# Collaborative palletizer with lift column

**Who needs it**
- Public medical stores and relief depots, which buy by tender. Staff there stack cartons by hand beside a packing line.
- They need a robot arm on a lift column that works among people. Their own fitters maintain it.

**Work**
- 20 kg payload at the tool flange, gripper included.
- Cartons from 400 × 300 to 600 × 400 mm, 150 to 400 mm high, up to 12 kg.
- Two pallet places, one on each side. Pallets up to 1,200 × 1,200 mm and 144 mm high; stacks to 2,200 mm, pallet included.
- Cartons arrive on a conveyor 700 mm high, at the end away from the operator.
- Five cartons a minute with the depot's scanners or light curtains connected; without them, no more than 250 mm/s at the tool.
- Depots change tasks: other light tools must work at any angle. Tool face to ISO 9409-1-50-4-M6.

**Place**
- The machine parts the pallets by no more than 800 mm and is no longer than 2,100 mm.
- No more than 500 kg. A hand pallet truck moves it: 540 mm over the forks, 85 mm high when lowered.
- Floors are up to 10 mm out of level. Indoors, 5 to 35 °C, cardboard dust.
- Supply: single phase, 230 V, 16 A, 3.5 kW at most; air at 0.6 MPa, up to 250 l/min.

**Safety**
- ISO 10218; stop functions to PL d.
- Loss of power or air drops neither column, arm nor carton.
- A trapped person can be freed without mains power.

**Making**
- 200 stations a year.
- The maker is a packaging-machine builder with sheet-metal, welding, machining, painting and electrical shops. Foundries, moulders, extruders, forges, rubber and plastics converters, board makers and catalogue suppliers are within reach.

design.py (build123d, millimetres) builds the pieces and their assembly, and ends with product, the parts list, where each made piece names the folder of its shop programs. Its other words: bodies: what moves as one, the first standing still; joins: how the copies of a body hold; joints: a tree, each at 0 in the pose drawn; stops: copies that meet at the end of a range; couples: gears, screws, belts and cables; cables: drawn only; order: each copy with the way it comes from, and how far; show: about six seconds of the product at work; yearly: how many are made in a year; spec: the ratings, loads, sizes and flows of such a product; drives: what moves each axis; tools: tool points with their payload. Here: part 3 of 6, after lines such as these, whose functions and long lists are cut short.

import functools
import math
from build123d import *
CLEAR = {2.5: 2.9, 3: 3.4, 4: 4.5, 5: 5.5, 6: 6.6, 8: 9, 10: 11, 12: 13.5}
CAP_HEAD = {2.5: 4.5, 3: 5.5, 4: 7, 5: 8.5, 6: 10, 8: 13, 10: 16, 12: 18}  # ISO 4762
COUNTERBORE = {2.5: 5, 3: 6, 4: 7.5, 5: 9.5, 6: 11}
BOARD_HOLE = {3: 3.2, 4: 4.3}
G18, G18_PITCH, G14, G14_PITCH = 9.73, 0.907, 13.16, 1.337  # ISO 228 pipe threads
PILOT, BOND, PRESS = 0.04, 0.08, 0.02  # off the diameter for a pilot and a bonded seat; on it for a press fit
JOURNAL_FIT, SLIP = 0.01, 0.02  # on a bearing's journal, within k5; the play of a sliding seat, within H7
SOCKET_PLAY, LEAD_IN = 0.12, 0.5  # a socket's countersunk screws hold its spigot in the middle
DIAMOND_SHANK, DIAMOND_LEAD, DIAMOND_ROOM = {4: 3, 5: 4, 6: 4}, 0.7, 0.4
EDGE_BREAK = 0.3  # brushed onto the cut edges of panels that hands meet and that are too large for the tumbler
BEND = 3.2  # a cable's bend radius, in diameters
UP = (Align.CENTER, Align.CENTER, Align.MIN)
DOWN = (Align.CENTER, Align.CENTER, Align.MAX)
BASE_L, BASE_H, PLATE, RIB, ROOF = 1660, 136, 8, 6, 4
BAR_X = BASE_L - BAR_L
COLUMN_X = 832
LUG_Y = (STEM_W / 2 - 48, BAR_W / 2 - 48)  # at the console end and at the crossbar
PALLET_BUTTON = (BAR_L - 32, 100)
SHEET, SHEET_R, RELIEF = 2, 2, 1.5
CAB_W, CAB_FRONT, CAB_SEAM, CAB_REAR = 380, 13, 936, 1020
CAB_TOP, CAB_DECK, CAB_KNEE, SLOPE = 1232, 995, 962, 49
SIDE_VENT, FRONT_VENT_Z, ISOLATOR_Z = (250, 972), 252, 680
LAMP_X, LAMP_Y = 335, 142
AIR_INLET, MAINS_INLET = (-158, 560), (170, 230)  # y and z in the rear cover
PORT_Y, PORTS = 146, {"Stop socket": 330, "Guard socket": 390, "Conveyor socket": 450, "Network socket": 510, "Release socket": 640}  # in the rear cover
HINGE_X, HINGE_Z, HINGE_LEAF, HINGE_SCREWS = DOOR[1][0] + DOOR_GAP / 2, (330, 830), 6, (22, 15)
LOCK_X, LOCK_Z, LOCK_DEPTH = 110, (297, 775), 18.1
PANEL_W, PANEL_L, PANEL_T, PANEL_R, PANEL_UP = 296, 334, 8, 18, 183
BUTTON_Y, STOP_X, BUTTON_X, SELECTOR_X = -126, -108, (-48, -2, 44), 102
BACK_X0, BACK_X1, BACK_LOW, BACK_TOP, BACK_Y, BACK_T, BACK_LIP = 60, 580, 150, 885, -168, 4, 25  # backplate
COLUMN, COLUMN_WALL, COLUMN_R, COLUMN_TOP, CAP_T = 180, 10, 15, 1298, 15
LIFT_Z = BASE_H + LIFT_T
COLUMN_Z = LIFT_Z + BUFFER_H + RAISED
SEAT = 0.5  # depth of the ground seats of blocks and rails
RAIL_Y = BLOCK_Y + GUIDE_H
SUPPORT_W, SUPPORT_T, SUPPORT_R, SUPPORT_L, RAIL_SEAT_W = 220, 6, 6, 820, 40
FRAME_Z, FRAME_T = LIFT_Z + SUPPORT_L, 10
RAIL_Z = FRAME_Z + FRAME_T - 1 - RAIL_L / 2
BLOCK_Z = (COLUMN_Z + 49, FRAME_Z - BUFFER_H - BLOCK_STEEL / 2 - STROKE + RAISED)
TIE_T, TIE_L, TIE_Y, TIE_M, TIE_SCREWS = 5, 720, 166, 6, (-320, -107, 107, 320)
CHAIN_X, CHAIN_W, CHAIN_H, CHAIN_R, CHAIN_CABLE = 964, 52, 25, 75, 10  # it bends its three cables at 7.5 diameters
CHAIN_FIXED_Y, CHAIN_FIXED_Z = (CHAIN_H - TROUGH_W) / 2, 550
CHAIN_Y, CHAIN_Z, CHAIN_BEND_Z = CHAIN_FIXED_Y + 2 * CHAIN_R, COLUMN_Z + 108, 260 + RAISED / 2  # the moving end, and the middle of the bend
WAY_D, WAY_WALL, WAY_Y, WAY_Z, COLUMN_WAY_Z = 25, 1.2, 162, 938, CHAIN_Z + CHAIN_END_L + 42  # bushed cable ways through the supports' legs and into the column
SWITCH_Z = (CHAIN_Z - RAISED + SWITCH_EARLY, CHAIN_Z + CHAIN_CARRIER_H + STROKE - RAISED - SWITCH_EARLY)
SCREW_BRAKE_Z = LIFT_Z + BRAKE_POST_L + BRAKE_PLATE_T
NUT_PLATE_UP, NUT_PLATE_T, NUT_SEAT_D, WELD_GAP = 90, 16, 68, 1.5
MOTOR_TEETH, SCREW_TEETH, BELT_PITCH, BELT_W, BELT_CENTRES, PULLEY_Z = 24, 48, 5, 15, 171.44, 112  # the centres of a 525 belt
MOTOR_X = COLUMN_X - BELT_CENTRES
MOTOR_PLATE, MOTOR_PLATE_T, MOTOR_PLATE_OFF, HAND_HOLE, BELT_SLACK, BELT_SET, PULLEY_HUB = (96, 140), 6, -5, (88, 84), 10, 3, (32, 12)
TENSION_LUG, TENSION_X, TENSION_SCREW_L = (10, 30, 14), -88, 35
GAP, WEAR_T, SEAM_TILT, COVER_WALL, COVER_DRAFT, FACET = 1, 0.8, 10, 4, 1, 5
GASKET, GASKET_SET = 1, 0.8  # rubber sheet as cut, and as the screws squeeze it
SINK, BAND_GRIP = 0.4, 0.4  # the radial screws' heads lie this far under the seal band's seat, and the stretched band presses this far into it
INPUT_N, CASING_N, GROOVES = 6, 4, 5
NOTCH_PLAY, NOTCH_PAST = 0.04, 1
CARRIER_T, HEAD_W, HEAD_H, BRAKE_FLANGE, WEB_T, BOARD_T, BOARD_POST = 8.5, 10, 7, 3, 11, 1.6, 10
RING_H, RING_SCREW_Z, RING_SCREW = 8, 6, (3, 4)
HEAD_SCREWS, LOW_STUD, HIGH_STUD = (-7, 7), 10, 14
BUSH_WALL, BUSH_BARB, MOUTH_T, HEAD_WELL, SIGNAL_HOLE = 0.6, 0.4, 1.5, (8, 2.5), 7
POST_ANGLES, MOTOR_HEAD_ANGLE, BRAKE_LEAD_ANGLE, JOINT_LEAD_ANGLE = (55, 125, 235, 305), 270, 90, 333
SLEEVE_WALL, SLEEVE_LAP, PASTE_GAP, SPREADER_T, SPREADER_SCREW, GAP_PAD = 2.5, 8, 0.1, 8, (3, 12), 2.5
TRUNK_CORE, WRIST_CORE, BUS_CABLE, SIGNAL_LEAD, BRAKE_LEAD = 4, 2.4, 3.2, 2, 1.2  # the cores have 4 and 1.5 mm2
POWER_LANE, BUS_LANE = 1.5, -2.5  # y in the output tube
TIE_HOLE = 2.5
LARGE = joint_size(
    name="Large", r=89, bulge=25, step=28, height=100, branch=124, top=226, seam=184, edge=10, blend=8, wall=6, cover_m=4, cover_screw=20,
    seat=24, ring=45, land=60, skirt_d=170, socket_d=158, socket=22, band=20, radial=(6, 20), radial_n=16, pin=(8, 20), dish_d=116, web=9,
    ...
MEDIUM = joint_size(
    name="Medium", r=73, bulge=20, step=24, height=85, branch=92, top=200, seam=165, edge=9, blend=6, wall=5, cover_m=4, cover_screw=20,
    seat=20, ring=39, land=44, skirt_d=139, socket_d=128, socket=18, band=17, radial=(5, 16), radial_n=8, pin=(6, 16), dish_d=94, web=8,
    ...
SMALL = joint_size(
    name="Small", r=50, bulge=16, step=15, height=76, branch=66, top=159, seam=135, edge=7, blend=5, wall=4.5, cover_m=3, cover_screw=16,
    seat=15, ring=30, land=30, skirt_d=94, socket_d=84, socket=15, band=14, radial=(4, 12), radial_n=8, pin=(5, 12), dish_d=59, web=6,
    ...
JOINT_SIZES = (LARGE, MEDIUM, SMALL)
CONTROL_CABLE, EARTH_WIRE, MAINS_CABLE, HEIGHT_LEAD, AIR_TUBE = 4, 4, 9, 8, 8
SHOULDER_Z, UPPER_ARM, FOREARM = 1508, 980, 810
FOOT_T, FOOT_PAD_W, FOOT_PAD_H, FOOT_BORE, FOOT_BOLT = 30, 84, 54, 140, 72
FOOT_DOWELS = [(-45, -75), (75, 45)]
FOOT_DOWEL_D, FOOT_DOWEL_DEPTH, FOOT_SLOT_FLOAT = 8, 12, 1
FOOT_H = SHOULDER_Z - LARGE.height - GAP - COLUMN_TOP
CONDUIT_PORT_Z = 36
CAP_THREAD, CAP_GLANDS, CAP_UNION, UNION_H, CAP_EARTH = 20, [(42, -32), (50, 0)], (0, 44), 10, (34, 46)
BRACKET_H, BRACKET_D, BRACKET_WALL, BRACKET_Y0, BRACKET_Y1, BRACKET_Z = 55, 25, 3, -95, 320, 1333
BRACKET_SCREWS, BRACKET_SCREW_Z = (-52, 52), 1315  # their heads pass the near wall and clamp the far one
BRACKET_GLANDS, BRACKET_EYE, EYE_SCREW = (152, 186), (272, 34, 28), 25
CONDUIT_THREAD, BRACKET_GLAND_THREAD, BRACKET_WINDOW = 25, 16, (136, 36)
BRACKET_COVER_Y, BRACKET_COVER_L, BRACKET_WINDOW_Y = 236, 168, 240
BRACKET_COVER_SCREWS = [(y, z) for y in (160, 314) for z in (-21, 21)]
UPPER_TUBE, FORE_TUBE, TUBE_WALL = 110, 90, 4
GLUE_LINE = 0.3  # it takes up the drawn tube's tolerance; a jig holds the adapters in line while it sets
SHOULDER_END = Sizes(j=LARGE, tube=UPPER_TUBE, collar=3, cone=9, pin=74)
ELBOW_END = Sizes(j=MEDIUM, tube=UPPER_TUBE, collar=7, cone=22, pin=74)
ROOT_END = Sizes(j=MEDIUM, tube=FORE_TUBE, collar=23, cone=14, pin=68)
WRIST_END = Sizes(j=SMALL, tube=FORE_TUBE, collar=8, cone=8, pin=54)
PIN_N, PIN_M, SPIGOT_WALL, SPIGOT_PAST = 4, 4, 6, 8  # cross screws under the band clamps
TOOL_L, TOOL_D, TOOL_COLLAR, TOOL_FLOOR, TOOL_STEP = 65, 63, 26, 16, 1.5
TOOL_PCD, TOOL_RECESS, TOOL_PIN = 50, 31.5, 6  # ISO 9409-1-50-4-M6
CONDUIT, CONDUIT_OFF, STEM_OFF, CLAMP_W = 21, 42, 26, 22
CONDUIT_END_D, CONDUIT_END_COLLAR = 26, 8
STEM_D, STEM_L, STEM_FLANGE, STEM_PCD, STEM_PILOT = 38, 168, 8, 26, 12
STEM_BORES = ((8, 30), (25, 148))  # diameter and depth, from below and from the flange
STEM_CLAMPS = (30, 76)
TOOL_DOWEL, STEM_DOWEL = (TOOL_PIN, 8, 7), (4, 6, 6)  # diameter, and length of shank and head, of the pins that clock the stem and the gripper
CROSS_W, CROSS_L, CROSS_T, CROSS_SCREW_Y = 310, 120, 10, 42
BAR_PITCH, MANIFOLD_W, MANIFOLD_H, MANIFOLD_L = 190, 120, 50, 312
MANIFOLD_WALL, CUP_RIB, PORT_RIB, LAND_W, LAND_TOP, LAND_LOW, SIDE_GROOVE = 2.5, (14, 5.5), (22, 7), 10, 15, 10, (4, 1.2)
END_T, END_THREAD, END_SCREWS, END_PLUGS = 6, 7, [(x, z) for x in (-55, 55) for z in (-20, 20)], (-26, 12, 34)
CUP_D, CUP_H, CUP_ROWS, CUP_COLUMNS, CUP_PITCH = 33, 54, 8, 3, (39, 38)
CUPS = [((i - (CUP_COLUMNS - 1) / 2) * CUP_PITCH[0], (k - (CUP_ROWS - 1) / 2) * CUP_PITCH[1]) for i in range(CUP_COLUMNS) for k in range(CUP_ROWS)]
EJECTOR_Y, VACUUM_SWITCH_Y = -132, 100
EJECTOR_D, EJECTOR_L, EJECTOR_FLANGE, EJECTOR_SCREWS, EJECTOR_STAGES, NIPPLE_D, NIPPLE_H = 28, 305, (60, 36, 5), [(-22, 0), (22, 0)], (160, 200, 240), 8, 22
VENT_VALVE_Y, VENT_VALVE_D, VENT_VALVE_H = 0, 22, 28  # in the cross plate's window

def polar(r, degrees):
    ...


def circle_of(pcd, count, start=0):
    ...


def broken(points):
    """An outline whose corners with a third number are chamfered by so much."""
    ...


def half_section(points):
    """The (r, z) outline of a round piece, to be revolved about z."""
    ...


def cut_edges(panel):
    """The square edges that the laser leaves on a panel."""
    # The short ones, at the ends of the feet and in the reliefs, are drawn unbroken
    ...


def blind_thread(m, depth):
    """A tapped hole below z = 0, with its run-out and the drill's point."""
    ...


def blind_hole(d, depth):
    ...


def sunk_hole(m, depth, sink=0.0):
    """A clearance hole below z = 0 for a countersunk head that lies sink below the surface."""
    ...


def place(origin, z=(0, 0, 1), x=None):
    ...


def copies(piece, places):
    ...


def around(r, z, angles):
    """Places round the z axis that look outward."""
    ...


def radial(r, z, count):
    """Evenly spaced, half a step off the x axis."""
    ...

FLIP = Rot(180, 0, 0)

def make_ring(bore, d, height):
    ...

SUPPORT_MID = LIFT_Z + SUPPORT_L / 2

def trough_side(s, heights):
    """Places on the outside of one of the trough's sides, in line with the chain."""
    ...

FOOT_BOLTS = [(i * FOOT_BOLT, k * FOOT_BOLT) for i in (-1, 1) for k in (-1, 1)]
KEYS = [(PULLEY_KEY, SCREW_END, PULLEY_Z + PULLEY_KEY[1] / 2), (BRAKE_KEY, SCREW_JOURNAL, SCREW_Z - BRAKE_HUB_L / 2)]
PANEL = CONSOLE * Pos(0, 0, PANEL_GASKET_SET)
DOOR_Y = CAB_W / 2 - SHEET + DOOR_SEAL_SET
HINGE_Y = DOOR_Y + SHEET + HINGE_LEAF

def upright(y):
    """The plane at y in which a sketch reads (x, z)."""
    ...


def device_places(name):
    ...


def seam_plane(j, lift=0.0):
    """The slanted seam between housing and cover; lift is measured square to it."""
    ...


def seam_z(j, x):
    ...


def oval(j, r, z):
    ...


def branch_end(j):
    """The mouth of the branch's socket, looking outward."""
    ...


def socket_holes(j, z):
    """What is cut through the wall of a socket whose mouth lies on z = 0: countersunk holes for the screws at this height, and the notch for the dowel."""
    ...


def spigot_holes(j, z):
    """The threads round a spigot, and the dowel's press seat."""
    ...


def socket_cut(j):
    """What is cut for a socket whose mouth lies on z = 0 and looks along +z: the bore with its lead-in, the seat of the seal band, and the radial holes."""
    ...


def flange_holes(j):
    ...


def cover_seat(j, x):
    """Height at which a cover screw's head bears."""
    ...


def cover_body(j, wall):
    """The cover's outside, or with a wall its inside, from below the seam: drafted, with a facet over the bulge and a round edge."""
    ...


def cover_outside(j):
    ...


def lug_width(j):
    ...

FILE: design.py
def cover_inside(j):
    """The room under the cover, less a lug on the wall for each screw."""
    low, w = seam_z(j, -j.r - j.bulge) - 5, lug_width(j)
    with BuildPart(mode=Mode.PRIVATE) as lug:
        with BuildSketch(Plane.XY.offset(low)):
            SlotCenterPoint((w / 2, 0), (0, 0), w)
        extrude(amount=j.top - low, taper=-COVER_DRAFT)
    with BuildPart() as inside:
        add(cover_body(j, COVER_WALL))
        with Locations(*[Pos(p) * Rot(0, 0, angle) for p, angle in zip(j.cover_screws, j.cover_angles)]):
            add(lug.part, mode=Mode.SUBTRACT)
        fillet([e for e in inside.edges(Select.NEW) if e.bounding_box().max.Z > low + 2], 1.5)
    return inside.part


def cover_holes(j):
    """The cast holes for the screws, which widen toward the seam."""
    r = j.cover_m / 2 + 0.4
    hole = Solid.make_cone(r, r + j.cover_screw * math.tan(math.radians(2 * COVER_DRAFT)), j.cover_screw)
    return [Pos(x, y, cover_seat(j, x)) * FLIP * hole for x, y in j.cover_screws]


def make_cover(j):
    with BuildPart() as cover:
        add(cover_outside(j))
        add(cover_inside(j), mode=Mode.SUBTRACT)
        split(bisect_by=seam_plane(j, GASKET_SET), keep=Keep.TOP)
        add(cover_holes(j), mode=Mode.SUBTRACT)
    return cover.part


def make_cover_gasket(j):
    """Flat, in the plane of the seam."""
    stretch, shift = 1 / math.cos(math.radians(SEAM_TILT)), GASKET / 2 * math.tan(math.radians(SEAM_TILT))
    ears = [(x * stretch + shift, y) for x, y in j.cover_screws]
    middle = (-j.bulge / 2 * stretch, 0)
    with BuildSketch() as opening:
        with Locations(middle):
            SlotOverall((j.bulge + 2 * (j.r - j.wall)) * stretch, 2 * (j.r - j.wall))
        with Locations(*[Pos(ear) * Rot(0, 0, angle) for ear, angle in zip(ears, j.cover_angles)]):
            SlotCenterPoint((j.cover_m, 0), (0, 0), 3 * j.cover_m, mode=Mode.SUBTRACT)
    with BuildPart() as gasket:
        with BuildSketch():
            with Locations(middle):
                SlotOverall((j.bulge + 2 * j.r) * stretch - 1, 2 * j.r - 1)
            add(opening.sketch, mode=Mode.SUBTRACT)
            with Locations(*ears):
                Circle(j.cover_m / 2 + 0.5, mode=Mode.SUBTRACT)
        extrude(amount=GASKET)
    return gasket.part


def make_seal_band(j):
    return make_ring(2 * (j.band_r - BAND_GRIP), 2 * j.branch_r, j.band - 0.2)


def make_wear_ring(j):
    return make_ring(j.socket_d + 0.4, 2 * j.branch_r, WEAR_T)


# ================================================================ inside a joint
def make_reducer_housing(j):
    r, wave = j.body_d / 2 - PILOT / 2, j.input_d / 2 - 3
    with BuildPart() as case:
        revolve(half_section([(j.out_d / 2 + 0.45, 0), (r, 0, 0.8), (r, j.seat - j.flange_t), (j.skirt_d / 2 - 0.5, j.seat - j.flange_t), (j.skirt_d / 2 - 0.5, j.seat), (r, j.seat),
                              (r, j.casing_z, 0.8), ((j.stator_d - PILOT) / 2, j.casing_z), ((j.stator_d - PILOT) / 2, j.casing_z + 3, 0.5), (wave + 0.45, j.casing_z + 3),
                              (wave + 0.45, j.seat - 2), (j.out_d / 2 + 0.45, j.seat - 2)]), Axis.Z)
        with Locations(*flange_holes(j)):
            Hole(CLEAR[j.flange_screw[0]] / 2)
        with Locations(*[(*p, j.casing_z) for p in circle_of(j.casing_pcd, CASING_N, 45)]):
            Hole(j.casing_screw[0] / 2, 9)
    return case.part


def output_dowel(j):
    """Between two screws on the output's face, with x pointing away from the axis."""
    return Rot(0, 0, 180 / j.out_n) * Pos(j.out_pcd / 2, 0, j.out_z)


def make_reducer_output(j):
    bore = j.input_d / 2 - 2.55
    with BuildPart() as disc:
        revolve(half_section([(bore, j.out_z), ((j.out_d - PILOT) / 2, j.out_z, 0.5), ((j.out_d - PILOT) / 2, j.seat - 2.3), (bore, j.seat - 2.3)]), Axis.Z)
        with Locations(*[(*p, j.out_z) for p in circle_of(j.out_pcd, j.out_n)]):
            Cylinder(j.out_screw[0] / 2, j.out_screw[1] - j.web + 2, align=UP, mode=Mode.SUBTRACT)
        with Locations(output_dowel(j)):
            Cylinder(j.dowel / 2, j.dowel + DIAMOND_ROOM, align=UP, mode=Mode.SUBTRACT)
    return disc.part


def make_wave_generator(j):
    r, neck = (j.input_d - PILOT) / 2, j.input_d / 2 - 3
    with BuildPart() as shaft:
        revolve(half_section([(j.hollow / 2, j.out_z + 1), (neck, j.out_z + 1), (neck, j.casing_z + 3.4), (r, j.casing_z + 3.4), (r, j.input_z, 0.3), (j.hollow / 2, j.input_z)]), Axis.Z)
        with Locations(*[(*p, j.input_z) for p in circle_of(j.input_pcd, INPUT_N, 30)]):
            Hole(j.input_screw[0] / 2, j.input_h - 0.6)
    return shaft.part


def output_flange_profile(j):
    r, low, floor, tube = (j.socket_d - SOCKET_PLAY) / 2, -GAP - j.socket, j.out_z - j.web, j.tube[0] / 2
    return [(j.mouth_d / 2, floor), (j.dish_d / 2, floor), (j.dish_d / 2, low), (r, low, 1), (r, 1.5, 0.3), (j.body_d / 2 + 1.5, 1.5), (j.body_d / 2 + 1.5, -1.5),
            (j.out_d / 2, -1.5, 0.4), (j.out_d / 2, j.out_z), (tube + BOND / 2, j.out_z, LEAD_IN), (tube + BOND / 2, j.tube_z), (j.mouth_d / 2, j.tube_z)]


def make_output_flange(j):
    with BuildPart() as disc:
        revolve(half_section(output_flange_profile(j)), Axis.Z)
        with Locations(*circle_of(j.out_pcd, j.out_n)):
            Hole(CLEAR[j.out_screw[0]] / 2)
        with Locations(output_dowel(j)):
            Hole((DIAMOND_SHANK[j.dowel] - PRESS) / 2)
        add(spigot_holes(j, -GAP - j.socket / 2), mode=Mode.SUBTRACT)
    return disc.part


def tube_lead_in(j):
    """The taper on which the tube's tail finds its bearing."""
    r = (j.tube[0] - SLIP) / 2
    return [(r, j.tube_l - 2), (r - LEAD_IN, j.tube_l)]


def make_output_tube(j):
    """Carries the output's angle to the absolute encoder, and lines the spinning bore for the cables."""
    bore = j.tube[0] / 2 - j.tube[1]
    with BuildPart() as tube:
        revolve(half_section([(bore, 0), ((j.tube[0] - SLIP) / 2, 0), *tube_lead_in(j), (bore, j.tube_l)]), Axis.Z)
    return tube.part


def rotor_shaft_profile(j):
    journal, seat, low, end = (j.bearing[0] + JOURNAL_FIT) / 2, (j.rotor_bore - BOND) / 2, j.input_z - 4, j.ring_z + RING_H
    bore, ring = min(j.hollow, j.input_pcd - COUNTERBORE[j.input_screw[0]] - 4) / 2, (j.ring_bore - SLIP) / 2
    return [(j.input_d / 2, low, LEAD_IN), (seat + 2.5, low, 0.3), (seat + 2.5, j.input_z), (seat, j.input_z), (seat, j.web_z - 3, LEAD_IN), (journal + 1.5, j.web_z - 3), (journal + 1.5, j.web_z),
            (journal, j.web_z), (journal, j.web_z + j.bearing[2] + 1), (journal - 0.03, j.web_z + j.bearing[2] + 1.5), (journal - 0.03, j.ring_z), (ring, j.ring_z), (ring, end, LEAD_IN),
            (j.shaft_bore / 2, end), (j.shaft_bore / 2, j.input_z + 20), (bore, j.input_z + 20), (bore, j.input_z), (j.input_d / 2, j.input_z)]


def input_seat(j):
    """Height at which the rotor shaft's screws bear."""
    return j.input_z + j.input_screw[1] - (j.input_h - 1.6)


def shaft_flat(j):
    return j.bearing[0] / 2 - 1


def make_rotor_shaft(j):
    m = j.input_screw[0]
    with BuildPart() as shaft:
        revolve(half_section(rotor_shaft_profile(j)), Axis.Z)
        with Locations(*[(*p, input_seat(j)) for p in circle_of(j.input_pcd, INPUT_N, 30)]):
            Cylinder(CLEAR[m] / 2, input_seat(j) - j.input_z, align=DOWN, mode=Mode.SUBTRACT)
            Cylinder(COUNTERBORE[m] / 2, j.web_z - input_seat(j), align=UP, mode=Mode.SUBTRACT)
        with Locations((shaft_flat(j), 0, j.brake_z)):
            Box(5, j.bearing[0], j.top, align=(Align.MIN, Align.CENTER, Align.MIN), mode=Mode.SUBTRACT)  # drives the brake's hub and the encoder ring
    return shaft.part


def motor_casing_profile(j):
    bore, seat, r, wall = (j.stator_d + 0.02) / 2, (j.bearing[1] + SLIP) / 2, j.body_d / 2 - PASTE_GAP, (j.casing_d - PILOT) / 2
    floor = j.web_z + j.bearing[2] + 1
    return [(bore, j.casing_z, LEAD_IN), (r, j.casing_z, 0.3), (r, j.land_z, LEAD_IN), (wall, j.land_z), (wall, j.brake_z, LEAD_IN),
            (seat - 3.5, j.brake_z), (seat - 3.5, floor), (seat, floor), (seat, j.web_z, LEAD_IN), (bore - 1.6, j.web_z), (bore - 1.6, j.stack_z + j.stack), (bore, j.stack_z + j.stack)]


def lead_notch(j):
    """The way out for the motor's leads, wide enough for their plug: its outline, and its floor."""
    with BuildSketch() as notch:
        with Locations((6 - j.stator_d / 2, 0)):
            RectangleRounded(40, j.notch, 4.5, align=(Align.MAX, Align.CENTER))
    return notch.sketch, j.stack_z + j.stack - 1

def post_places(j):
    return [polar(j.post_r, a) for a in POST_ANGLES]


def make_motor_casing(j):
    with BuildPart() as casing:
        revolve(half_section(motor_casing_profile(j)), Axis.Z)
        with Locations(*circle_of(j.casing_pcd, CASING_N, 45)):
            Hole(CLEAR[j.casing_screw[0]] / 2)
        with Locations(*[(*p, j.brake_z) for p in post_places(j)]):
            Hole(j.post_m / 2, WEB_T)
        notch, floor = lead_notch(j)
        extrude(Pos(0, 0, floor) * notch, j.brake_z - floor, mode=Mode.SUBTRACT)
    return casing.part


def make_stator(j):
    with BuildPart() as stack:
        with BuildSketch(Plane.XY.offset(j.stack_z)):
            Circle(j.stator_d / 2 - 0.02)
            Circle(j.gap_d / 2, mode=Mode.SUBTRACT)
            with PolarLocations(j.gap_d / 2, j.slots):
                Rectangle(2.4, 1.2, mode=Mode.SUBTRACT)
        extrude(amount=j.stack)
    return stack.part


def make_winding_head(j):
    inner, outer = j.gap_d / 2 + 1.3, j.stator_d / 2 - 2.6
    with BuildPart() as head:
        revolve(half_section([(inner, 0), (outer, 0), (outer, j.winding, 1.5), (inner, j.winding, 1.5)]), Axis.Z)
    return head.part


def make_rotor(j):
    r = j.gap_d / 2 - 0.6
    with BuildPart() as rotor:
        with BuildSketch(Plane.XY.offset(j.input_z)):
            Circle(r)
            Circle(j.rotor_bore / 2, mode=Mode.SUBTRACT)
            with PolarLocations(r, j.poles):
                Rectangle(4, 0.6, mode=Mode.SUBTRACT)
        extrude(amount=j.stack + 4)
    return rotor.part


def make_wave_washer(j):
    # Pressed from 2.5 to 1; its waves are left off
    return make_ring(j.bearing[1] - 6.5, j.bearing[1] - 0.4, 1)


def make_brake_body(j):
    r, hub, top = j.brake_d / 2, j.bearing[0] / 2 + 3.5, BRAKE_FLANGE + j.brake_h
    with BuildPart() as body:
        revolve(half_section([(hub, 0), (j.casing_d / 2 - 1, 0), (j.casing_d / 2 - 1, BRAKE_FLANGE), (r, BRAKE_FLANGE), (r, top, 0.8), (hub, top), (hub, 7.2), (r - 3, 7.2), (r - 3, BRAKE_FLANGE), (hub, BRAKE_FLANGE)]), Axis.Z)
        with Locations(*post_places(j)):
            Hole(CLEAR[j.post_m] / 2)
    return body.part


def make_brake_disc(j):
    hub = j.bearing[0] / 2 + 3
    with BuildPart() as disc:
        revolve(half_section([(0, 1), (hub, 1), (hub, 3.1), (j.brake_d / 2 - 4, 3.1), (j.brake_d / 2 - 4, 7.1), (hub, 7.1), (hub, 13), (0, 13)]), Axis.Z)
        with BuildSketch():
            Circle(j.bearing[0] / 2)
            with Locations((shaft_flat(j) + 0.02, 0)):
                Rectangle(5, j.bearing[0], align=(Align.MIN, Align.CENTER), mode=Mode.SUBTRACT)
        extrude(amount=13, mode=Mode.SUBTRACT)
    return disc.part


def make_encoder_ring(j, bore):
    """From below: a nose, the magnetic track, and the hub with the thread of its set screw along +x."""
    r, nose, track = j.ring_d / 2, bore / 2 + 1.5, RING_H / 2
    with BuildPart() as ring:
        revolve(half_section([(bore / 2, 0), (nose, 0), (nose, 0.5), (r, 0.5), (r, track), (r - 0.5, track), (r - 0.5, RING_H), (bore / 2, RING_H)]), Axis.Z)
        with Locations(place((0, 0, RING_SCREW_Z), (1, 0, 0))):
            Cylinder(RING_SCREW[0] / 2, r, align=UP, mode=Mode.SUBTRACT)
    return ring.part


def make_encoder_head():
    with BuildPart() as head:
        Box(HEAD_W, 2 * HEAD_W, HEAD_H, align=UP)
        chamfer(head.edges().filter_by(Axis.Z), 1)
        with Locations(*[(0, y) for y in HEAD_SCREWS]):
            Hole(2.5 / 2)
        with Locations((0, 0, HEAD_H)):
            Hole(HEAD_WELL[0] / 2, HEAD_WELL[1])  # its lead leaves here, or at the side
    return head.part


def head_screws(j, angle):
    return [tuple(Vector(j.head_r, y).rotate(Axis.Z, angle))[:2] for y in HEAD_SCREWS]


def carrier_profile(j):
    """A cup whose sleeve is piloted on the motor casing; its posts set its height."""
    seat, sleeve, low = (j.tail_bearing[1] + BOND / 2) / 2, (j.casing_d + PILOT) / 2, j.brake_z - SLEEVE_LAP - j.carrier_z
    floor = CARRIER_T - j.tail_bearing[2]
    return [(seat - 2, 0), (sleeve, 0), (sleeve, low, LEAD_IN), (sleeve + SLEEVE_WALL, low, 0.3), (sleeve + SLEEVE_WALL, CARRIER_T, LEAD_IN), (seat, CARRIER_T, LEAD_IN), (seat, floor), (seat - 2, floor)]


def lead_holes(j):
    """Where the brake's and the motor encoder's leads, with their plugs, pass the carrier."""
    return [polar(j.brake_lead_r, BRAKE_LEAD_ANGLE), polar(j.head_r, MOTOR_HEAD_ANGLE)]


def carrier_holes(j):
    """Diameters and places: posts, read heads, leads."""
    return [(CLEAR[j.post_m], post_places(j)), (CLEAR[2.5], head_screws(j, 0) + head_screws(j, MOTOR_HEAD_ANGLE)), (SIGNAL_HOLE, lead_holes(j))]


def spreader_screws(j, x=0.0):
    return [(x, s * (j.spreader[1] / 2 - 6)) for s in (-1, 1)]


def make_encoder_carrier(j):
    with BuildPart() as carrier:
        revolve(half_section(carrier_profile(j)), Axis.Z)
        for d, points in (*carrier_holes(j), (SPREADER_SCREW[0], spreader_screws(j, j.spreader_x))):
            with Locations(*[(*p, CARRIER_T) for p in points]):
                Hole(d / 2, CARRIER_T)
    return carrier.part


def make_heat_spreader(j):
    with BuildPart() as block:
        with BuildSketch():
            RectangleRounded(*j.spreader, 2)
        extrude(amount=SPREADER_T)
        with Locations(*[(*p, SPREADER_T) for p in spreader_screws(j)]):
            add(sunk_hole(SPREADER_SCREW[0], SPREADER_T, 0.1), mode=Mode.SUBTRACT)
    return block.part


def make_gap_pad(j):
    """The board squeezes it by a fifth."""
    with BuildPart() as pad:
        Box(*j.spreader, GAP_PAD, align=UP)
    return pad.part


def power_socket(j, which):
    """The middle of a lying socket's mouth, and the angle at which it looks; the cores bend as soon as they have left the plug."""
    plug, core = getattr(j, f"{which}_plug")
    room = plug.reach + BEND * core
    return {"tube": ((0, POWER_LANE + room), 270), "branch": ((j.down_r - room, 0), 0), "motor": ((room - j.down_r - j.bulge, 0), 180)}[which]


def bus_socket(j, which):
    """Where the bus cable passes the board, and the upright socket to which it arches."""
    arch, x = 2 * BEND * BUS_CABLE + 0.5, math.sqrt(j.down_r ** 2 - j.bus_y ** 2)
    return {"tube": ((0, BUS_LANE), (0, BUS_LANE - arch)), "branch": ((x, j.bus_y), (x - arch, j.bus_y))}[which]


def signal_socket(j, angle):
    """Where a lead rounds the board's edge, and the upright socket to which it arches."""
    edge = polar(j.board_r + 3, angle)
    return edge, polar(j.board_r - 10, angle) if angle == JOINT_LEAD_ANGLE else (-14, math.copysign(j.board_r - 5, edge[1]))


def tie_holes(j):
    """A tie over each 48 V plug holds it in, and takes the pull and the twist of its cores."""
    # The ties are left off
    sockets = [(getattr(j, f"{which}_plug")[0], *power_socket(j, which)) for which in ("tube", "branch")]
    return [tuple(Vector(mouth) + Vector(4, s * (plug.pitch + 2.5)).rotate(Axis.Z, angle))[:2] for plug, mouth, angle in sockets for s in (-1, 1)]


def make_drive_board(j):
    with BuildPart() as board:
        extrude(oval(j, j.board_r, 0), BOARD_T)
        Hole(j.board_hole / 2)
        with Locations(*post_places(j)):
            Hole(BOARD_HOLE[j.post_m] / 2)
        with Locations(*tie_holes(j)):
            Hole(TIE_HOLE / 2)
    return board.part


# ================================================================ foot, tubes and tool flange
def foot_pads():
    """The barrel with a flat pad on each side."""
    with BuildSketch() as outline:
        Circle(LARGE.branch_r)
        Rectangle(FOOT_PAD_W, COLUMN)
        fillet([v for v in outline.vertices() if abs(abs(v.X) - FOOT_PAD_W / 2) < 0.01 and abs(v.Y) < COLUMN / 2 - 1], 11)
    return outline.sketch


def foot_slot(stock=0.0):
    """The second dowel's slot, in line with the first, less some stock on its flanks."""
    first, second = (Vector(p) for p in FOOT_DOWELS)
    with BuildSketch() as slot:
        SlotCenterPoint(second, second + (second - first).normalized() * FOOT_SLOT_FLOAT, FOOT_DOWEL_D + NOTCH_PLAY - 2 * stock)
    return slot.sketch


def make_arm_foot():
    with BuildPart() as foot:
        with BuildSketch():
            RectangleRounded(COLUMN, COLUMN, 6)
        extrude(amount=FOOT_T)
        extrude(foot_pads(), FOOT_PAD_H)
        Cylinder(LARGE.branch_r, FOOT_H, align=UP)
        Hole(FOOT_BORE / 2)
        with Locations((0, 0, FOOT_H)):
            add(socket_cut(LARGE), mode=Mode.SUBTRACT)
        with Locations(*FOOT_BOLTS):
            Hole(CLEAR[12] / 2)
        with Locations(Pos(FOOT_DOWELS[0]) * FLIP):
            add(blind_hole(FOOT_DOWEL_D, FOOT_DOWEL_DEPTH), mode=Mode.SUBTRACT)
        extrude(foot_slot(), FOOT_DOWEL_DEPTH, mode=Mode.SUBTRACT)
        with Locations(place((0, 0, CONDUIT_PORT_Z), (0, 1, 0))):
            Cylinder(CONDUIT_THREAD / 2, COLUMN, align=UP, mode=Mode.SUBTRACT)
        with Locations(*[place((-COLUMN / 2, y, BRACKET_SCREW_Z - COLUMN_TOP), (-1, 0, 0)) for y in BRACKET_SCREWS]):
            add(blind_thread(6, 12), mode=Mode.SUBTRACT)
    return foot.part


def make_head_bracket():
    """A rectangular tube along y; its face toward the console is at -x."""
    with BuildPart() as bracket:
        with BuildSketch(upright(BRACKET_Y1)):
            Rectangle(BRACKET_D, BRACKET_H)
            Rectangle(BRACKET_D - 2 * BRACKET_WALL, BRACKET_H - 2 * BRACKET_WALL, mode=Mode.SUBTRACT)
        extrude(amount=BRACKET_Y1 - BRACKET_Y0)
        with BuildSketch(Plane.YZ):
            with Locations((BRACKET_WINDOW_Y, 0)):
                RectangleRounded(*BRACKET_WINDOW, 4)
            with Locations(*BRACKET_COVER_SCREWS):
                Circle(3 / 2)
        extrude(amount=-BRACKET_D, mode=Mode.SUBTRACT)
        with Locations(*[place((0, y, BRACKET_SCREW_Z - BRACKET_Z), (1, 0, 0)) for y in BRACKET_SCREWS]):
            Hole(CLEAR[6] / 2)
            Cylinder(COUNTERBORE[6] / 2, BRACKET_D, align=DOWN, mode=Mode.SUBTRACT)
        with Locations(*[(0, y, 0) for y in BRACKET_GLANDS]):
            Cylinder(BRACKET_GLAND_THREAD / 2, BRACKET_H, align=DOWN, mode=Mode.SUBTRACT)
    return bracket.part


def make_bracket_cover():
    """It carries the height sensor, and comes off with it; x runs along the bracket."""
    with BuildPart() as cover:
        with BuildSketch():
            with Locations((BRACKET_COVER_Y, 0)):
                RectangleRounded(BRACKET_COVER_L, BRACKET_H, 2)
            with Locations((BRACKET_EYE[0], 0)):
                RectangleRounded(*BRACKET_EYE[1:], 4, mode=Mode.SUBTRACT)
                with GridLocations(2 * EYE_SCREW, 0, 2, 1):
                    Circle(CLEAR[4] / 2, mode=Mode.SUBTRACT)
            with Locations(*BRACKET_COVER_SCREWS):
                Circle(CLEAR[3] / 2, mode=Mode.SUBTRACT)
        extrude(amount=SHEET)
    return cover.part


def make_height_sensor():
    with BuildPart() as sensor:
        Box(2 * EYE_SCREW + 12, 34, 17, align=DOWN)
        with Locations((-6, 0), (7, 0)):
            Cylinder(5, 2, align=DOWN, mode=Mode.SUBTRACT)  # lenses
        with Locations(*[(s * EYE_SCREW, 0) for s in (-1, 1)]):
            Hole(4 / 2, 8)
    return sensor.part


def make_bracket_plug():
    # Its ribs are 0.4 wider than the tube, and are drawn as they lie folded in it
    w, h = BRACKET_D - 2 * BRACKET_WALL, BRACKET_H - 2 * BRACKET_WALL
    with BuildPart() as plug:
        Box(BRACKET_D, BRACKET_H, 3, align=UP)
        Box(w - 3, h - 3, 12, align=DOWN)
        with Locations(*[(0, 0, -z) for z in (2, 5, 8)]):
            Box(w + 0.06, h + 0.06, 1.2, align=DOWN)
    return plug.part


def tube_seat(end):
    return end.collar + end.cone


def spigot_r(end):
    return end.tube / 2 - TUBE_WALL - GLUE_LINE


def spigot_profile(end):
    """From the collar outward: the cone, the shoulder for the tube, and the spigot that is bonded in it."""
    r, z, tip = spigot_r(end), tube_seat(end), end.pin + SPIGOT_PAST
    return [(end.j.branch_r, end.collar), (end.tube / 2 + 1, z), (r, z), (r, tip, 1), (r - SPIGOT_WALL, tip)]


def adapter_profile(end):
    """An adapter whose collar seats on the mouth of a branch at z = 0."""
    j, bore = end.j, spigot_r(end) - SPIGOT_WALL
    r, low, dish = (j.socket_d - SOCKET_PLAY) / 2, 0.5 - j.socket, j.dish_d / 2
    if dish < bore:
        inside = [(bore, 2), (dish, 2 - bore + dish), (dish, low, LEAD_IN)]
    else:
        inside = [(bore, -2), (dish, -2), (dish, low, LEAD_IN)]
    return [(r, low, 1), (r, 0), (j.branch_r, 0), *spigot_profile(end), *inside]


def tube_adapter(end):
    j = end.j
    with BuildPart() as adapter:
        revolve(half_section(adapter_profile(end)), Axis.Z)
        add(spigot_holes(j, -j.socket / 2), mode=Mode.SUBTRACT)
        with Locations(*radial(end.tube / 2, end.pin, PIN_N)):
            Hole(PIN_M / 2, TUBE_WALL + SPIGOT_WALL + 1)
    return adapter.part


def make_shoulder_adapter():
    return tube_adapter(SHOULDER_END)


def make_elbow_adapter():
    return tube_adapter(ELBOW_END)


def make_wrist_adapter():
    return tube_adapter(WRIST_END)


def socket_profile(j):
    """From the floor of a socket whose mouth looks along -z, to the end of the band's seat."""
    return [(j.socket_d / 2, j.socket), (j.socket_d / 2, 0, LEAD_IN), (j.band_r, 0), (j.band_r, j.band), (j.branch_r, j.band)]


def forearm_root_profile():
    spigot = spigot_profile(ROOT_END)
    return [*socket_profile(MEDIUM), *spigot, (spigot[-1][0], MEDIUM.socket, LEAD_IN)]


def make_forearm_root():
    with BuildPart() as root:
        revolve(half_section(forearm_root_profile()), Axis.Z)
        add(socket_holes(MEDIUM, MEDIUM.socket / 2), mode=Mode.SUBTRACT)
        with Locations(*radial(FORE_TUBE / 2, ROOT_END.pin, PIN_N)):
            Hole(PIN_M / 2, TUBE_WALL + SPIGOT_WALL + 1)
    return root.part


UPPER_SPAN = UPPER_ARM - LARGE.mouth - MEDIUM.mouth
FORE_SPAN = FOREARM - MEDIUM.height - GAP - SMALL.mouth


def tube_length(first, last, span):
    return span - tube_seat(first) - tube_seat(last)


def tube_pins(first, last, span):
    return [at for z in (first.pin, span - last.pin) for at in radial(first.tube / 2, z - tube_seat(first), PIN_N)]


def link_tube(first, last, span):
    with BuildPart() as tube:
        add(make_ring(first.tube - 2 * TUBE_WALL, first.tube, tube_length(first, last, span)))
        with Locations(*tube_pins(first, last, span)):
            add(sunk_hole(PIN_M, TUBE_WALL + 1, 0.3), mode=Mode.SUBTRACT)
    return tube.part


def make_upper_arm_tube():
    return link_tube(SHOULDER_END, ELBOW_END, UPPER_SPAN)


def make_forearm_tube():
    return link_tube(ROOT_END, WRIST_END, FORE_SPAN)


def tool_flange_profile():
    j, floor, neck = SMALL, TOOL_L - TOOL_FLOOR, TOOL_L - 10
    cone = [(j.branch_r, TOOL_COLLAR), (j.branch_r - 5, (TOOL_COLLAR + neck) / 2)]
    rings = [p for r, z in cone for p in ((r, z), (r - TOOL_STEP, z))]
    return [*socket_profile(j), *rings, (TOOL_D / 2 + 3, neck), (TOOL_D / 2, neck), (TOOL_D / 2, TOOL_L, LEAD_IN), (TOOL_RECESS / 2, TOOL_L, LEAD_IN), (TOOL_RECESS / 2, TOOL_L - 6),
            (14, TOOL_L - 6), (14, floor), (32, floor), (j.socket_d / 2 - 2, TOOL_COLLAR + 2), (j.socket_d / 2 - 2, j.socket)]


def make_tool_flange():
    j = SMALL
    with BuildPart() as cone:
        revolve(half_section(tool_flange_profile()), Axis.Z)
        add(socket_holes(j, j.socket / 2), mode=Mode.SUBTRACT)
        with Locations(*[(*p, TOOL_L) for p in circle_of(TOOL_PCD, 4, 45)]):
            add(blind_thread(6, 9.5), mode=Mode.SUBTRACT)
        with Locations((TOOL_PCD / 2, 0, TOOL_L)):
            add(blind_hole(TOOL_PIN, 7), mode=Mode.SUBTRACT)
    return cone.part


def make_clamp_band(d, width):
    with BuildPart() as band:
        Cylinder(d / 2 + 0.8, width)
        with Locations(Rot(0, 0, 50 if d > STEM_D else 100) * Pos(d / 2 + 4, 0)):
            Box(8, 18, width / 2)  # worm screw's housing
        Hole(d / 2)
    return band.part


def holder_body(d, off, bore):
    """A saddle on the band with an eye, off above the tube."""
    # The band runs through a slot in the saddle's foot; the saddle is drawn lying on it
    with BuildPart() as holder:
        with BuildSketch():
            with Locations((d / 2 + off, 0)):
                Circle(bore / 2 + 4.5)
                Rectangle(off + 6, 22, align=(Align.MAX, Align.CENTER))
                Circle(bore / 2, mode=Mode.SUBTRACT)
            Circle(d / 2 + 0.8, mode=Mode.SUBTRACT)
        extrude(amount=CLAMP_W / 2, both=True)
    return holder.part


def make_conduit_guide(d, off):
    """The conduit slides through its bell-mouthed eye."""
    bore = CONDUIT + 3
    with BuildPart() as guide:
        add(holder_body(d, off, bore))
        fillet([e for e in guide.edges().filter_by(GeomType.CIRCLE) if abs(e.radius - bore / 2) < 0.01], 3.5)
    return guide.part


def make_conduit_clamp(d, off, bore):
    """A screw draws its slit eye shut."""
    # The screw is one with its ears
    with BuildPart() as clamp:
        add(holder_body(d, off, bore))
        with Locations((d / 2 + off + bore / 2 + 7, 0)):
            Box(10, 12, CLAMP_W)
            Box(16, 1.5, CLAMP_W, mode=Mode.SUBTRACT)
            with Locations(place((1, 6, 0), (0, 1, 0))):
                Cylinder(4 / 2, 12, align=DOWN)
                Cylinder(CAP_HEAD[4] / 2, 3, align=UP)
    return clamp.part


def make_conduit_end():
    """A sleeve through both clamps on the stem. It locks in the conduit's corrugations, and its collar bears under the lower clamp."""
    r, low = CONDUIT_END_D / 2, STEM_CLAMPS[1] - STEM_CLAMPS[0] + CLAMP_W / 2
    with BuildPart() as sleeve:
        revolve(half_section([(CONDUIT / 2 + 0.1, -CLAMP_W / 2 - 4), (r, -CLAMP_W / 2 - 4, 1), (r, low), (r + 3, low), (r + 3, low + CONDUIT_END_COLLAR, 1.5), (CONDUIT / 2 + 0.1, low + CONDUIT_END_COLLAR)]), Axis.Z)
    return sleeve.part


# ================================================================ gripper
def tool_stem_profile():
    pilot, foot = (TOOL_RECESS - PILOT) / 2, (STEM_PILOT - PILOT) / 2
    (vent, _), (bore, depth) = STEM_BORES
    return [(bore / 2, -5), (pilot, -5, LEAD_IN), (pilot, 0), (TOOL_D / 2, 0, LEAD_IN), (TOOL_D / 2, STEM_FLANGE, LEAD_IN), (STEM_D / 2, STEM_FLANGE), (STEM_D / 2, STEM_L, LEAD_IN),
            (foot, STEM_L), (foot, STEM_L + 4, LEAD_IN), (vent / 2, STEM_L + 4), (vent / 2, depth - 5 + 0.18 * (bore - vent)), (bore / 2, depth - 5)]


def make_tool_stem():
    with BuildPart() as stem:
        revolve(half_section(tool_stem_profile()), Axis.Z)
        with Locations(*circle_of(TOOL_PCD, 4, 45)):
            Hole(CLEAR[6] / 2)
        with Locations((TOOL_PCD / 2, 0)):
            Hole((DIAMOND_SHANK[TOOL_PIN] - PRESS) / 2)
        with Locations(*[(*p, STEM_L) for p in circle_of(STEM_PCD, 4, 45)]):
            add(blind_thread(6, 12), mode=Mode.SUBTRACT)
        with Locations((STEM_PCD / 2, 0, STEM_L)):
            add(blind_hole(DIAMOND_SHANK[STEM_DOWEL[0]] - PRESS, STEM_DOWEL[1] + 1), mode=Mode.SUBTRACT)
    return stem.part


def make_stem_plug():
    """Keeps dust out of the hollow stem and the wrist."""
    r = STEM_BORES[0][0] / 2
    ribs = [p for z in (-8, -5.5, -3) for p in ((r - 0.6, z), (r + 0.3, z + 1.5), (r + 0.3, z + 2), (r - 0.6, z + 2))]
    with BuildPart() as plug:
        revolve(half_section([(0, -8), *ribs, (r - 0.6, 0), (r + 1, 0), (r + 1, 1.5, 0.5), (0, 1.5)]), Axis.Z)
    return plug.part


MANIFOLD_SCREWS = [(x, y) for x in (-END_SCREWS[-1][0], END_SCREWS[-1][0]) for y in (-CROSS_SCREW_Y, CROSS_SCREW_Y)]
CROSS_SCREWS = [(s * BAR_PITCH / 2 + x, y) for s in (-1, 1) for x, y in MANIFOLD_SCREWS]
CROSS_WINDOW, MANIFOLD_THREAD = (92, 96), 11.3


def make_cross_plate(brushed=True):
    with BuildPart() as plate:
        with BuildSketch():
            RectangleRounded(CROSS_W + 4, CROSS_L, 6)
            with GridLocations(BAR_PITCH, 0, 2, 1):
                RectangleRounded(*CROSS_WINDOW, 14, mode=Mode.SUBTRACT)
            Circle(STEM_PILOT / 2, mode=Mode.SUBTRACT)
        extrude(amount=CROSS_T)
        with Locations(*circle_of(STEM_PCD, 4, 45)):
            Hole(CLEAR[6] / 2)
        with Locations(Pos(STEM_PCD / 2, 0) * FLIP):
            add(blind_hole(STEM_DOWEL[0], STEM_DOWEL[2]), mode=Mode.SUBTRACT)
        with Locations(*CROSS_SCREWS):
            Hole(CLEAR[5] / 2)
        if brushed:
            chamfer(cut_edges(plate.part), EDGE_BREAK)
    return plate.part


def manifold_outline():
    x, z, (w, deep) = MANIFOLD_W / 2, MANIFOLD_H / 2, SIDE_GROOVE
    half = broken([(0, -z), (x, -z, 1), (x, -w / 2), (x - deep, -w / 2), (x - deep, w / 2), (x, w / 2), (x, z, 1), (0, z)])[1:-1]
    return half + [(-a, b) for a, b in half[::-1]]


def manifold_chamber():
    x, z, wall = MANIFOLD_W / 2, MANIFOLD_H / 2, MANIFOLD_WALL
    rib, top = CUP_RIB[0] / 2, CUP_RIB[1] - z
    half = [(rib, top), (rib + 1, wall - z), (CUP_PITCH[0] - rib - 1, wall - z), (CUP_PITCH[0] - rib, top), (x - LAND_W, top), (x - LAND_W, LAND_LOW - z), (x - wall - 0.5, LAND_LOW + 2 - z), (x - wall - 0.5, z - LAND_TOP - 2), (x - LAND_W, z - LAND_TOP), (x - LAND_W, z - wall),
            (PORT_RIB[0] / 2 + 2, z - wall), (PORT_RIB[0] / 2, z - PORT_RIB[1])]
    return half + [(-a, b) for a, b in half[::-1]]


def make_manifold():
    """An extruded vacuum chamber along y."""
    with BuildPart() as bar:
        with BuildSketch(Plane.XZ):
            Polygon(*manifold_outline(), align=None)
            Polygon(*manifold_chamber(), align=None, mode=Mode.SUBTRACT)
        extrude(amount=MANIFOLD_L / 2, both=True)
        with Locations(*CUPS):
            Cylinder(G18 / 2, MANIFOLD_H, align=DOWN, mode=Mode.SUBTRACT)
        for y, d in ((EJECTOR_Y, G14), (VENT_VALVE_Y, G14), (VACUUM_SWITCH_Y, G18)):
            with Locations((0, y)):
                Cylinder(d / 2, MANIFOLD_H, align=UP, mode=Mode.SUBTRACT)
        with Locations(*[(*p, MANIFOLD_H / 2) for p in MANIFOLD_SCREWS]):
            add(blind_thread(5, MANIFOLD_THREAD), mode=Mode.SUBTRACT)
        with Locations(*[place((x, s * MANIFOLD_L / 2, z), (0, s, 0)) for s in (-1, 1) for x, z in END_SCREWS]):
            add(blind_thread(4, END_THREAD), mode=Mode.SUBTRACT)
    return bar.part


def cover_plate():
    with BuildPart() as cover:
        with BuildSketch():
            RectangleRounded(MANIFOLD_W + 4, MANIFOLD_H + 2, 4)
            with GridLocations(MANIFOLD_W + 4, 0, 2, 1):
                Circle(4, mode=Mode.SUBTRACT)
        extrude(amount=END_T)
        with Locations(*[(*p, END_T) for p in END_SCREWS]):
            add(sunk_hole(4, END_T, 0.1), mode=Mode.SUBTRACT)
    return cover.part


def make_end_cover():
    with BuildPart() as cover:
        add(cover_plate())
        with Locations(*[(x, 0) for x in END_PLUGS]):
            Hole(6 / 2)
    return cover.part


def make_exhaust_cover():
    with BuildPart() as cover:
        add(cover_plate())
        Hole(EJECTOR_D / 2 + 0.2)
        with Locations(*EJECTOR_SCREWS):
            Hole(4 / 2)
    return cover.part


def make_end_gasket():
    with BuildPart() as gasket:
        with BuildSketch():
            RectangleRounded(MANIFOLD_W, MANIFOLD_H, 2)
            RectangleRounded(MANIFOLD_W - 2 * LAND_W, MANIFOLD_H - 2 * PORT_RIB[1], 2, mode=Mode.SUBTRACT)
            with Locations(*END_SCREWS):
                Circle(CLEAR[4] / 2, mode=Mode.SUBTRACT)
        extrude(amount=GASKET)
    return gasket.part


def make_suction_cup():
    r, neck, fold = CUP_D / 2, 10, (CUP_H - 24) / 5
    folds = [(r if k % 2 == 0 else neck + 1, -24 - k * fold + (0 if k < 4 else -fold)) for k in range(5)]
    with BuildPart() as cup:
        revolve(half_section([(2, 5), (G18 / 2, 5, 0.5), (G18 / 2, 0), (7.5, 0), (7.5, -5), (neck, -5), (neck, -18), (r - 0.5, -23), *folds[:2], (r, -34), (r, -36), (neck + 1, -42), (r - 1, -46), (neck + 1.5, -49), folds[4],
                              (r - 1.5, -CUP_H), (neck - 2, -49), (neck - 2, -18), (2, -18)]), Axis.Z)
    return cup.part


def make_ejector():
    """Its flange seals on the exhaust cover at z = 0, and the socket for its nipple looks along +y."""
    # Its three diffusers, their flaps and the silencer's lining are drawn as one bore
    inlet, nozzle = EJECTOR_Y - MANIFOLD_L / 2 - GASKET_SET - END_T, -EJECTOR_STAGES[-1] - 10
    with BuildPart() as ejector:
        with BuildSketch():
            SlotOverall(*EJECTOR_FLANGE[:2])
            with Locations(*EJECTOR_SCREWS):
                Circle(CLEAR[4] / 2, mode=Mode.SUBTRACT)
        extrude(amount=EJECTOR_FLANGE[2])
        revolve(half_section([(0, -EJECTOR_L), (EJECTOR_D / 2, -EJECTOR_L, 1.5), (EJECTOR_D / 2, 0), (0, 0)]), Axis.Z)
        revolve(half_section([(0, inlet), (0.8, inlet), (0.8, nozzle), (9, nozzle), (9, EJECTOR_FLANGE[2]), (0, EJECTOR_FLANGE[2])]), Axis.Z, mode=Mode.SUBTRACT)
        with Locations(*[place((0, 0, -z), (1, 0, 0)) for z in EJECTOR_STAGES]):
            Hole(14 / 2)  # suction windows
        with Locations(place((0, -3, inlet), (0, 1, 0))):
            Cylinder(NIPPLE_D / 2, EJECTOR_D, align=UP, mode=Mode.SUBTRACT)
    return ejector.part


def make_ejector_nipple():
    r = (NIPPLE_D - PILOT) / 2
    with BuildPart() as nipple:
        revolve(half_section([(2.5, -20), (r, -20, 0.5), (r, -7), (G14 / 2, -7, 0.5), (G14 / 2, 0), (10, 0), (10, 10, 1), (7.5, 10), (7.5, NIPPLE_H, 1), (AIR_TUBE / 2, NIPPLE_H), (AIR_TUBE / 2, 6), (2.5, 6)]), Axis.Z)
    return nipple.part


def make_vent_valve():
    """Lets the room's air into the manifold, to set a carton down."""
    r = VENT_VALVE_D / 2
    with BuildPart() as valve:
        revolve(half_section([(0, 2), (3, 2), (3, -7), (G14 / 2, -7, 0.5), (G14 / 2, 0), (r, 0), (r, VENT_VALVE_H, 1.5), (0, VENT_VALVE_H)]), Axis.Z)
        with Locations(place((0, 0, 7), (0, 1, 0))):
            Hole(3)  # air inlet
    return valve.part


def make_vacuum_switch():
    with BuildPart() as switch:
        revolve(half_section([(0, -6), (G18 / 2, -6, 0.5), (G18 / 2, 0), (8, 0), (8, 16, 1), (0, 16)]), Axis.Z)
    return switch.part


# ================================================================ where everything sits
def on_points(points, z, frame=Pos(), turn=Pos()):
    return [frame * Pos(*p, z) * turn for p in points]


def within(frames, places):
    return [frame * at for frame in frames for at in places]


def across(x):
    return Plane.YZ.offset(x).location


def facing(s, x, y, z):
    """Looks along s * y, upright."""
    return place((x, y, z), (0, s, 0), (-s, 0, 0))


SIDES, BEARING_PARTS = (-1, 1), ("inner", "outer", "balls")
LUGS = [Rot(0, 0, 180) * Pos(0, s * LUG_Y[0]) for s in SIDES] + [Pos(BASE_L, s * LUG_Y[1]) for s in SIDES]
PALLET_BUTTON_X = BAR_X + PALLET_BUTTON[0]
LIFT = Pos(COLUMN_X, 0)
SUPPORTS = [facing(s, COLUMN_X, s * (RAIL_Y - SEAT), SUPPORT_MID) for s in SIDES]
RAILS = [facing(-s, COLUMN_X, s * RAIL_Y, RAIL_Z) for s in SIDES]
BLOCKS = [facing(-s, COLUMN_X, s * RAIL_Y, z) for s in SIDES for z in BLOCK_Z]
LIFT_SIDES = [LIFT * Rot(0, 0, angle) for angle in (180, 0)]
TIE = across(COLUMN_X - SUPPORT_W / 2 - TIE_T) * Pos(0, SUPPORT_MID)
TROUGH = across(COLUMN_X + SUPPORT_W / 2) * Pos(0, SUPPORT_MID)
COLUMN_BACK = across(COLUMN_X + COLUMN / 2)
END_SWITCHES = within([TROUGH], trough_side(1, SWITCH_Z))
CHAIN_ENDS = [facing(1, CHAIN_X, y - CHAIN_H / 2, z) for y, z in ((CHAIN_Y, CHAIN_Z), (CHAIN_FIXED_Y, CHAIN_FIXED_Z))]
SUPPORT_WAYS = [place((COLUMN_X + i * SUPPORT_W / 2, s * WAY_Y, WAY_Z), (i, 0, 0)) for i in SIDES for s in SIDES]
SCREW_BRAKE = Pos(COLUMN_X, 0, SCREW_BRAKE_Z)
KEY_SEATS = [Pos(COLUMN_X + key[2] - d / 2, 0, z) for key, d, z in KEYS]
NUT_Z = COLUMN_Z + NUT_PLATE_UP
SERVO = Pos(MOTOR_X, 0, LIFT_Z + MOTOR_PLATE_T)
TENSION = Pos(MOTOR_X + TENSION_X, 0, LIFT_Z - TENSION_LUG[2] / 2)
LID_POST_L, BACK_POST_L = CAB_DECK - SHEET - FRAME_Z - FRAME_T, CAB_W / 2 - SHEET + BACK_Y - BACK_T
PULLEYS = [Pos(COLUMN_X, 0, PULLEY_Z), Pos(MOTOR_X, 0, PULLEY_Z)]
HINGES = [facing(1, HINGE_X, HINGE_Y, z) for z in HINGE_Z]
LOCKS = [facing(1, LOCK_X, DOOR_Y + SHEET, z) for z in LOCK_Z]
CONTROLS = on_points([(x, BUTTON_Y) for x in (STOP_X, *BUTTON_X, SELECTOR_X)], PANEL_T, PANEL)

LAMPS = [Pos(LAMP_X, s * LAMP_Y, CAB_TOP) for s in SIDES]
ISOLATOR = place((CAB_FRONT, 0, ISOLATOR_Z), (-1, 0, 0), (0, -1, 0))
FAN = facing(-1, SIDE_VENT[0], -CAB_W / 2, SIDE_VENT[1])
INLETS = [place((CAB_REAR, *p), (1, 0, 0), (0, 1, 0)) for p in (AIR_INLET, MAINS_INLET, *[(PORT_Y, z) for z in PORTS.values()])]
RING_NUTS = within(CONTROLS, [Pos(0, 0, -PANEL_T)]) + within(LAMPS + INLETS + LOCKS, [Pos(0, 0, -SHEET)])
# The earth studs of base, cabinet, door, rear cover and column
EARTHS = [place((300, 60, BASE_H), (0, 0, 1), (-1, 0, 0)), place((CAB_FRONT + SHEET, 100, 400), (1, 0, 0), (0, 0, -1)),
          place((530, DOOR_Y, 420), (0, -1, 0), (0, 0, -1)), place((CAB_REAR - SHEET, 135, 175), (-1, 0, 0), (0, 0, 1)), place((COLUMN_X + CAP_EARTH[0], CAP_EARTH[1], COLUMN_TOP), (0, 0, 1), (0, -1, 0))]
FOOT = Pos(COLUMN_X, 0, COLUMN_TOP)
BRACKET_X = COLUMN_X - COLUMN / 2 - BRACKET_D / 2
BRACKET_PORTS = on_points([(BRACKET_X, y) for y in BRACKET_GLANDS], BRACKET_Z - BRACKET_H / 2, turn=FLIP)
BRACKET_COVER = place((BRACKET_X - BRACKET_D / 2, 0, BRACKET_Z), (-1, 0, 0), (0, 1, 0))
HEIGHT_SENSOR = BRACKET_COVER * Pos(BRACKET_EYE[0], 0)


def mounted(name):
    return [facing(1, x, BACK_Y, z) for x, z in device_places(name)]


ELBOW_Z = SHOULDER_Z + UPPER_ARM
UPPER_X = COLUMN_X + LARGE.branch + LARGE.height
FORE_X = UPPER_X - MEDIUM.height - MEDIUM.branch
TOOL_X = FORE_X + SMALL.height + SMALL.branch
JOINTS = [(LARGE, place((COLUMN_X, 0, SHOULDER_Z - LARGE.height), (0, 0, 1), (1, 0, 0))),
          (LARGE, place((COLUMN_X + LARGE.branch, 0, SHOULDER_Z), (1, 0, 0), (0, 0, 1))),
          (MEDIUM, place((UPPER_X - MEDIUM.height, 0, ELBOW_Z), (1, 0, 0), (0, 0, -1))),
          (MEDIUM, place((FORE_X, -MEDIUM.height, ELBOW_Z), (0, 1, 0), (1, 0, 0))),
          (SMALL, place((FORE_X + SMALL.height, -FOREARM, ELBOW_Z), (-1, 0, 0), (0, 1, 0))),
          (SMALL, place((TOOL_X, -FOREARM, ELBOW_Z - SMALL.height), (0, 0, 1), (-1, 0, 0)))]
BRANCHES = [at * branch_end(j) for j, at in JOINTS]
FOREARM_ROOT = JOINTS[3][1] * Pos(0, 0, -GAP) * FLIP
TOOL_FLANGE = JOINTS[5][1] * Pos(0, 0, -GAP) * Rot(0, 180, 0)
# The mouths of the three sockets of each size, looking outward, from the base to the tool
SOCKETS = {LARGE: [FOOT * Pos(0, 0, FOOT_H), *BRANCHES[:2]], MEDIUM: [*BRANCHES[2:4], FOREARM_ROOT * FLIP], SMALL: [*BRANCHES[4:], TOOL_FLANGE * FLIP]}
# Each output flange is clocked to the socket that it sits in
OUTPUTS = {j: within(SOCKETS[j][:2] if j is LARGE else SOCKETS[j][1:], [Pos(0, 0, GAP)]) for j in JOINT_SIZES}
UPPER_TUBE_AT, FORE_TUBE_AT = BRANCHES[1] * Pos(0, 0, tube_seat(SHOULDER_END)), FOREARM_ROOT * Pos(0, 0, tube_seat(ROOT_END))
TUBE_SCREWS = within(within([UPPER_TUBE_AT], tube_pins(SHOULDER_END, ELBOW_END, UPPER_SPAN)) + within([FORE_TUBE_AT], tube_pins(ROOT_END, WRIST_END, FORE_SPAN)), [Pos(0, 0, -0.3)])
STEM = TOOL_FLANGE * Pos(0, 0, TOOL_L)
GRIPPER_Z = STEM.position.Z - STEM_L - CROSS_T
MANIFOLDS = [Pos(TOOL_X + s * BAR_PITCH / 2, -FOREARM, GRIPPER_Z - MANIFOLD_H / 2) for s in SIDES]
MANIFOLD_ENDS = within(MANIFOLDS, [facing(s, 0, s * MANIFOLD_L / 2, 0) for s in SIDES])
END_COVERS, EXHAUST_COVERS = (within(MANIFOLD_ENDS[k::2], [Pos(0, 0, GASKET_SET)]) for k in (0, 1))
EJECTORS = within(EXHAUST_COVERS, [Pos(0, 0, END_T)])
UPPER_CLAMPS = [place((UPPER_X, 0, z), (0, 0, 1), (0, 1, 0)) for z in (SHOULDER_Z + LARGE.mouth + SHOULDER_END.pin, ELBOW_Z - MEDIUM.mouth - ELBOW_END.pin)]
FORE_CLAMPS = [place((FORE_X, y, ELBOW_Z), (0, -1, 0), (0, 0, 1)) for y in (-MEDIUM.height - GAP - ROOT_END.pin, -FOREARM + SMALL.mouth + WRIST_END.pin)]
TOOL_CLAMPS = [place((TOOL_X, -FOREARM, STEM.position.Z - z), (0, 0, -1), (0, -1, 0)) for z in STEM_CLAMPS]


@functools.cache
def joint_layout(j):
    """Where the pieces of a joint sit that aren't drawn in the joint's own frame."""
    posts, top = post_places(j), j.carrier_top
    motor_ring, joint_ring = Pos(0, 0, j.ring_z + RING_H) * FLIP, Pos(0, 0, top) * Rot(0, 0, 180)
    return {
        "cover gasket": [seam_plane(j).location],
        "cover screw": [Pos(x, y, cover_seat(j, x)) for x, y in j.cover_screws],
        "wear ring": [Pos(0, 0, -GAP)],
        "flange screw": on_points(flange_holes(j), j.seat - j.flange_t, turn=FLIP),
        "output screw": on_points(circle_of(j.out_pcd, j.out_n), j.out_z - j.web, turn=FLIP),
        "output dowel": [output_dowel(j)],
        "output tube": [Pos(0, 0, j.tube_z)],
        "shaft screw": on_points(circle_of(j.input_pcd, INPUT_N, 30), input_seat(j)),
        "winding head": [Pos(0, 0, j.stack_z) * FLIP, Pos(0, 0, j.stack_z + j.stack)],
        "casing screw": on_points(circle_of(j.casing_pcd, CASING_N, 45), j.land_z),
        **{f"rotor bearing {part}": [Pos(0, 0, j.web_z)] for part in BEARING_PARTS},
        "wave washer": [Pos(0, 0, j.web_z + j.bearing[2])],
        "brake": [Pos(0, 0, j.brake_z)],
        "brake disc": [Pos(0, 0, j.brake_z)],
        "carrier post": on_points(posts, j.brake_z + BRAKE_FLANGE),
        "motor encoder ring": [motor_ring],
        "motor ring screw": within([motor_ring], around(shaft_flat(j) + RING_SCREW[1], RING_SCREW_Z, [0])),
        "encoder carrier": [Pos(0, 0, j.carrier_z)],
        **{f"tail bearing {part}": [Pos(0, 0, top - j.tail_bearing[2])] for part in BEARING_PARTS},
        "read head": [Rot(0, 0, MOTOR_HEAD_ANGLE) * Pos(j.head_r, 0, j.carrier_z - HEAD_H), Pos(j.head_r, 0, top)],
        "head screw": on_points(head_screws(j, MOTOR_HEAD_ANGLE), top) + on_points(head_screws(j, 0), j.carrier_z, turn=FLIP),
        "board post": on_points(posts, top),
        "joint encoder ring": [joint_ring],
        "joint ring screw": within([joint_ring], around((j.tube[0] - SLIP) / 2 + RING_SCREW[1], RING_SCREW_Z, [0])),
        "heat spreader": [Pos(j.spreader_x, 0, top)],
        "spreader screw": on_points(spreader_screws(j, j.spreader_x), top + SPREADER_T - 0.1),
        "gap pad": [Pos(j.spreader_x, 0, top + SPREADER_T)],
        "signal bush": on_points(lead_holes(j), top),
        "tube bush": [Pos(0, 0, j.out_z - j.web) * FLIP],
        "drive board": [Pos(0, 0, j.board_z)],
        "board screw": on_points(posts, j.board_z + BOARD_T)}


def in_joints(j, piece, name=None):
    """The copies of a piece in both joints of one size."""
    return copies(piece, within([at for size, at in JOINTS if size is j], joint_layout(j).get(name, [Pos()])))
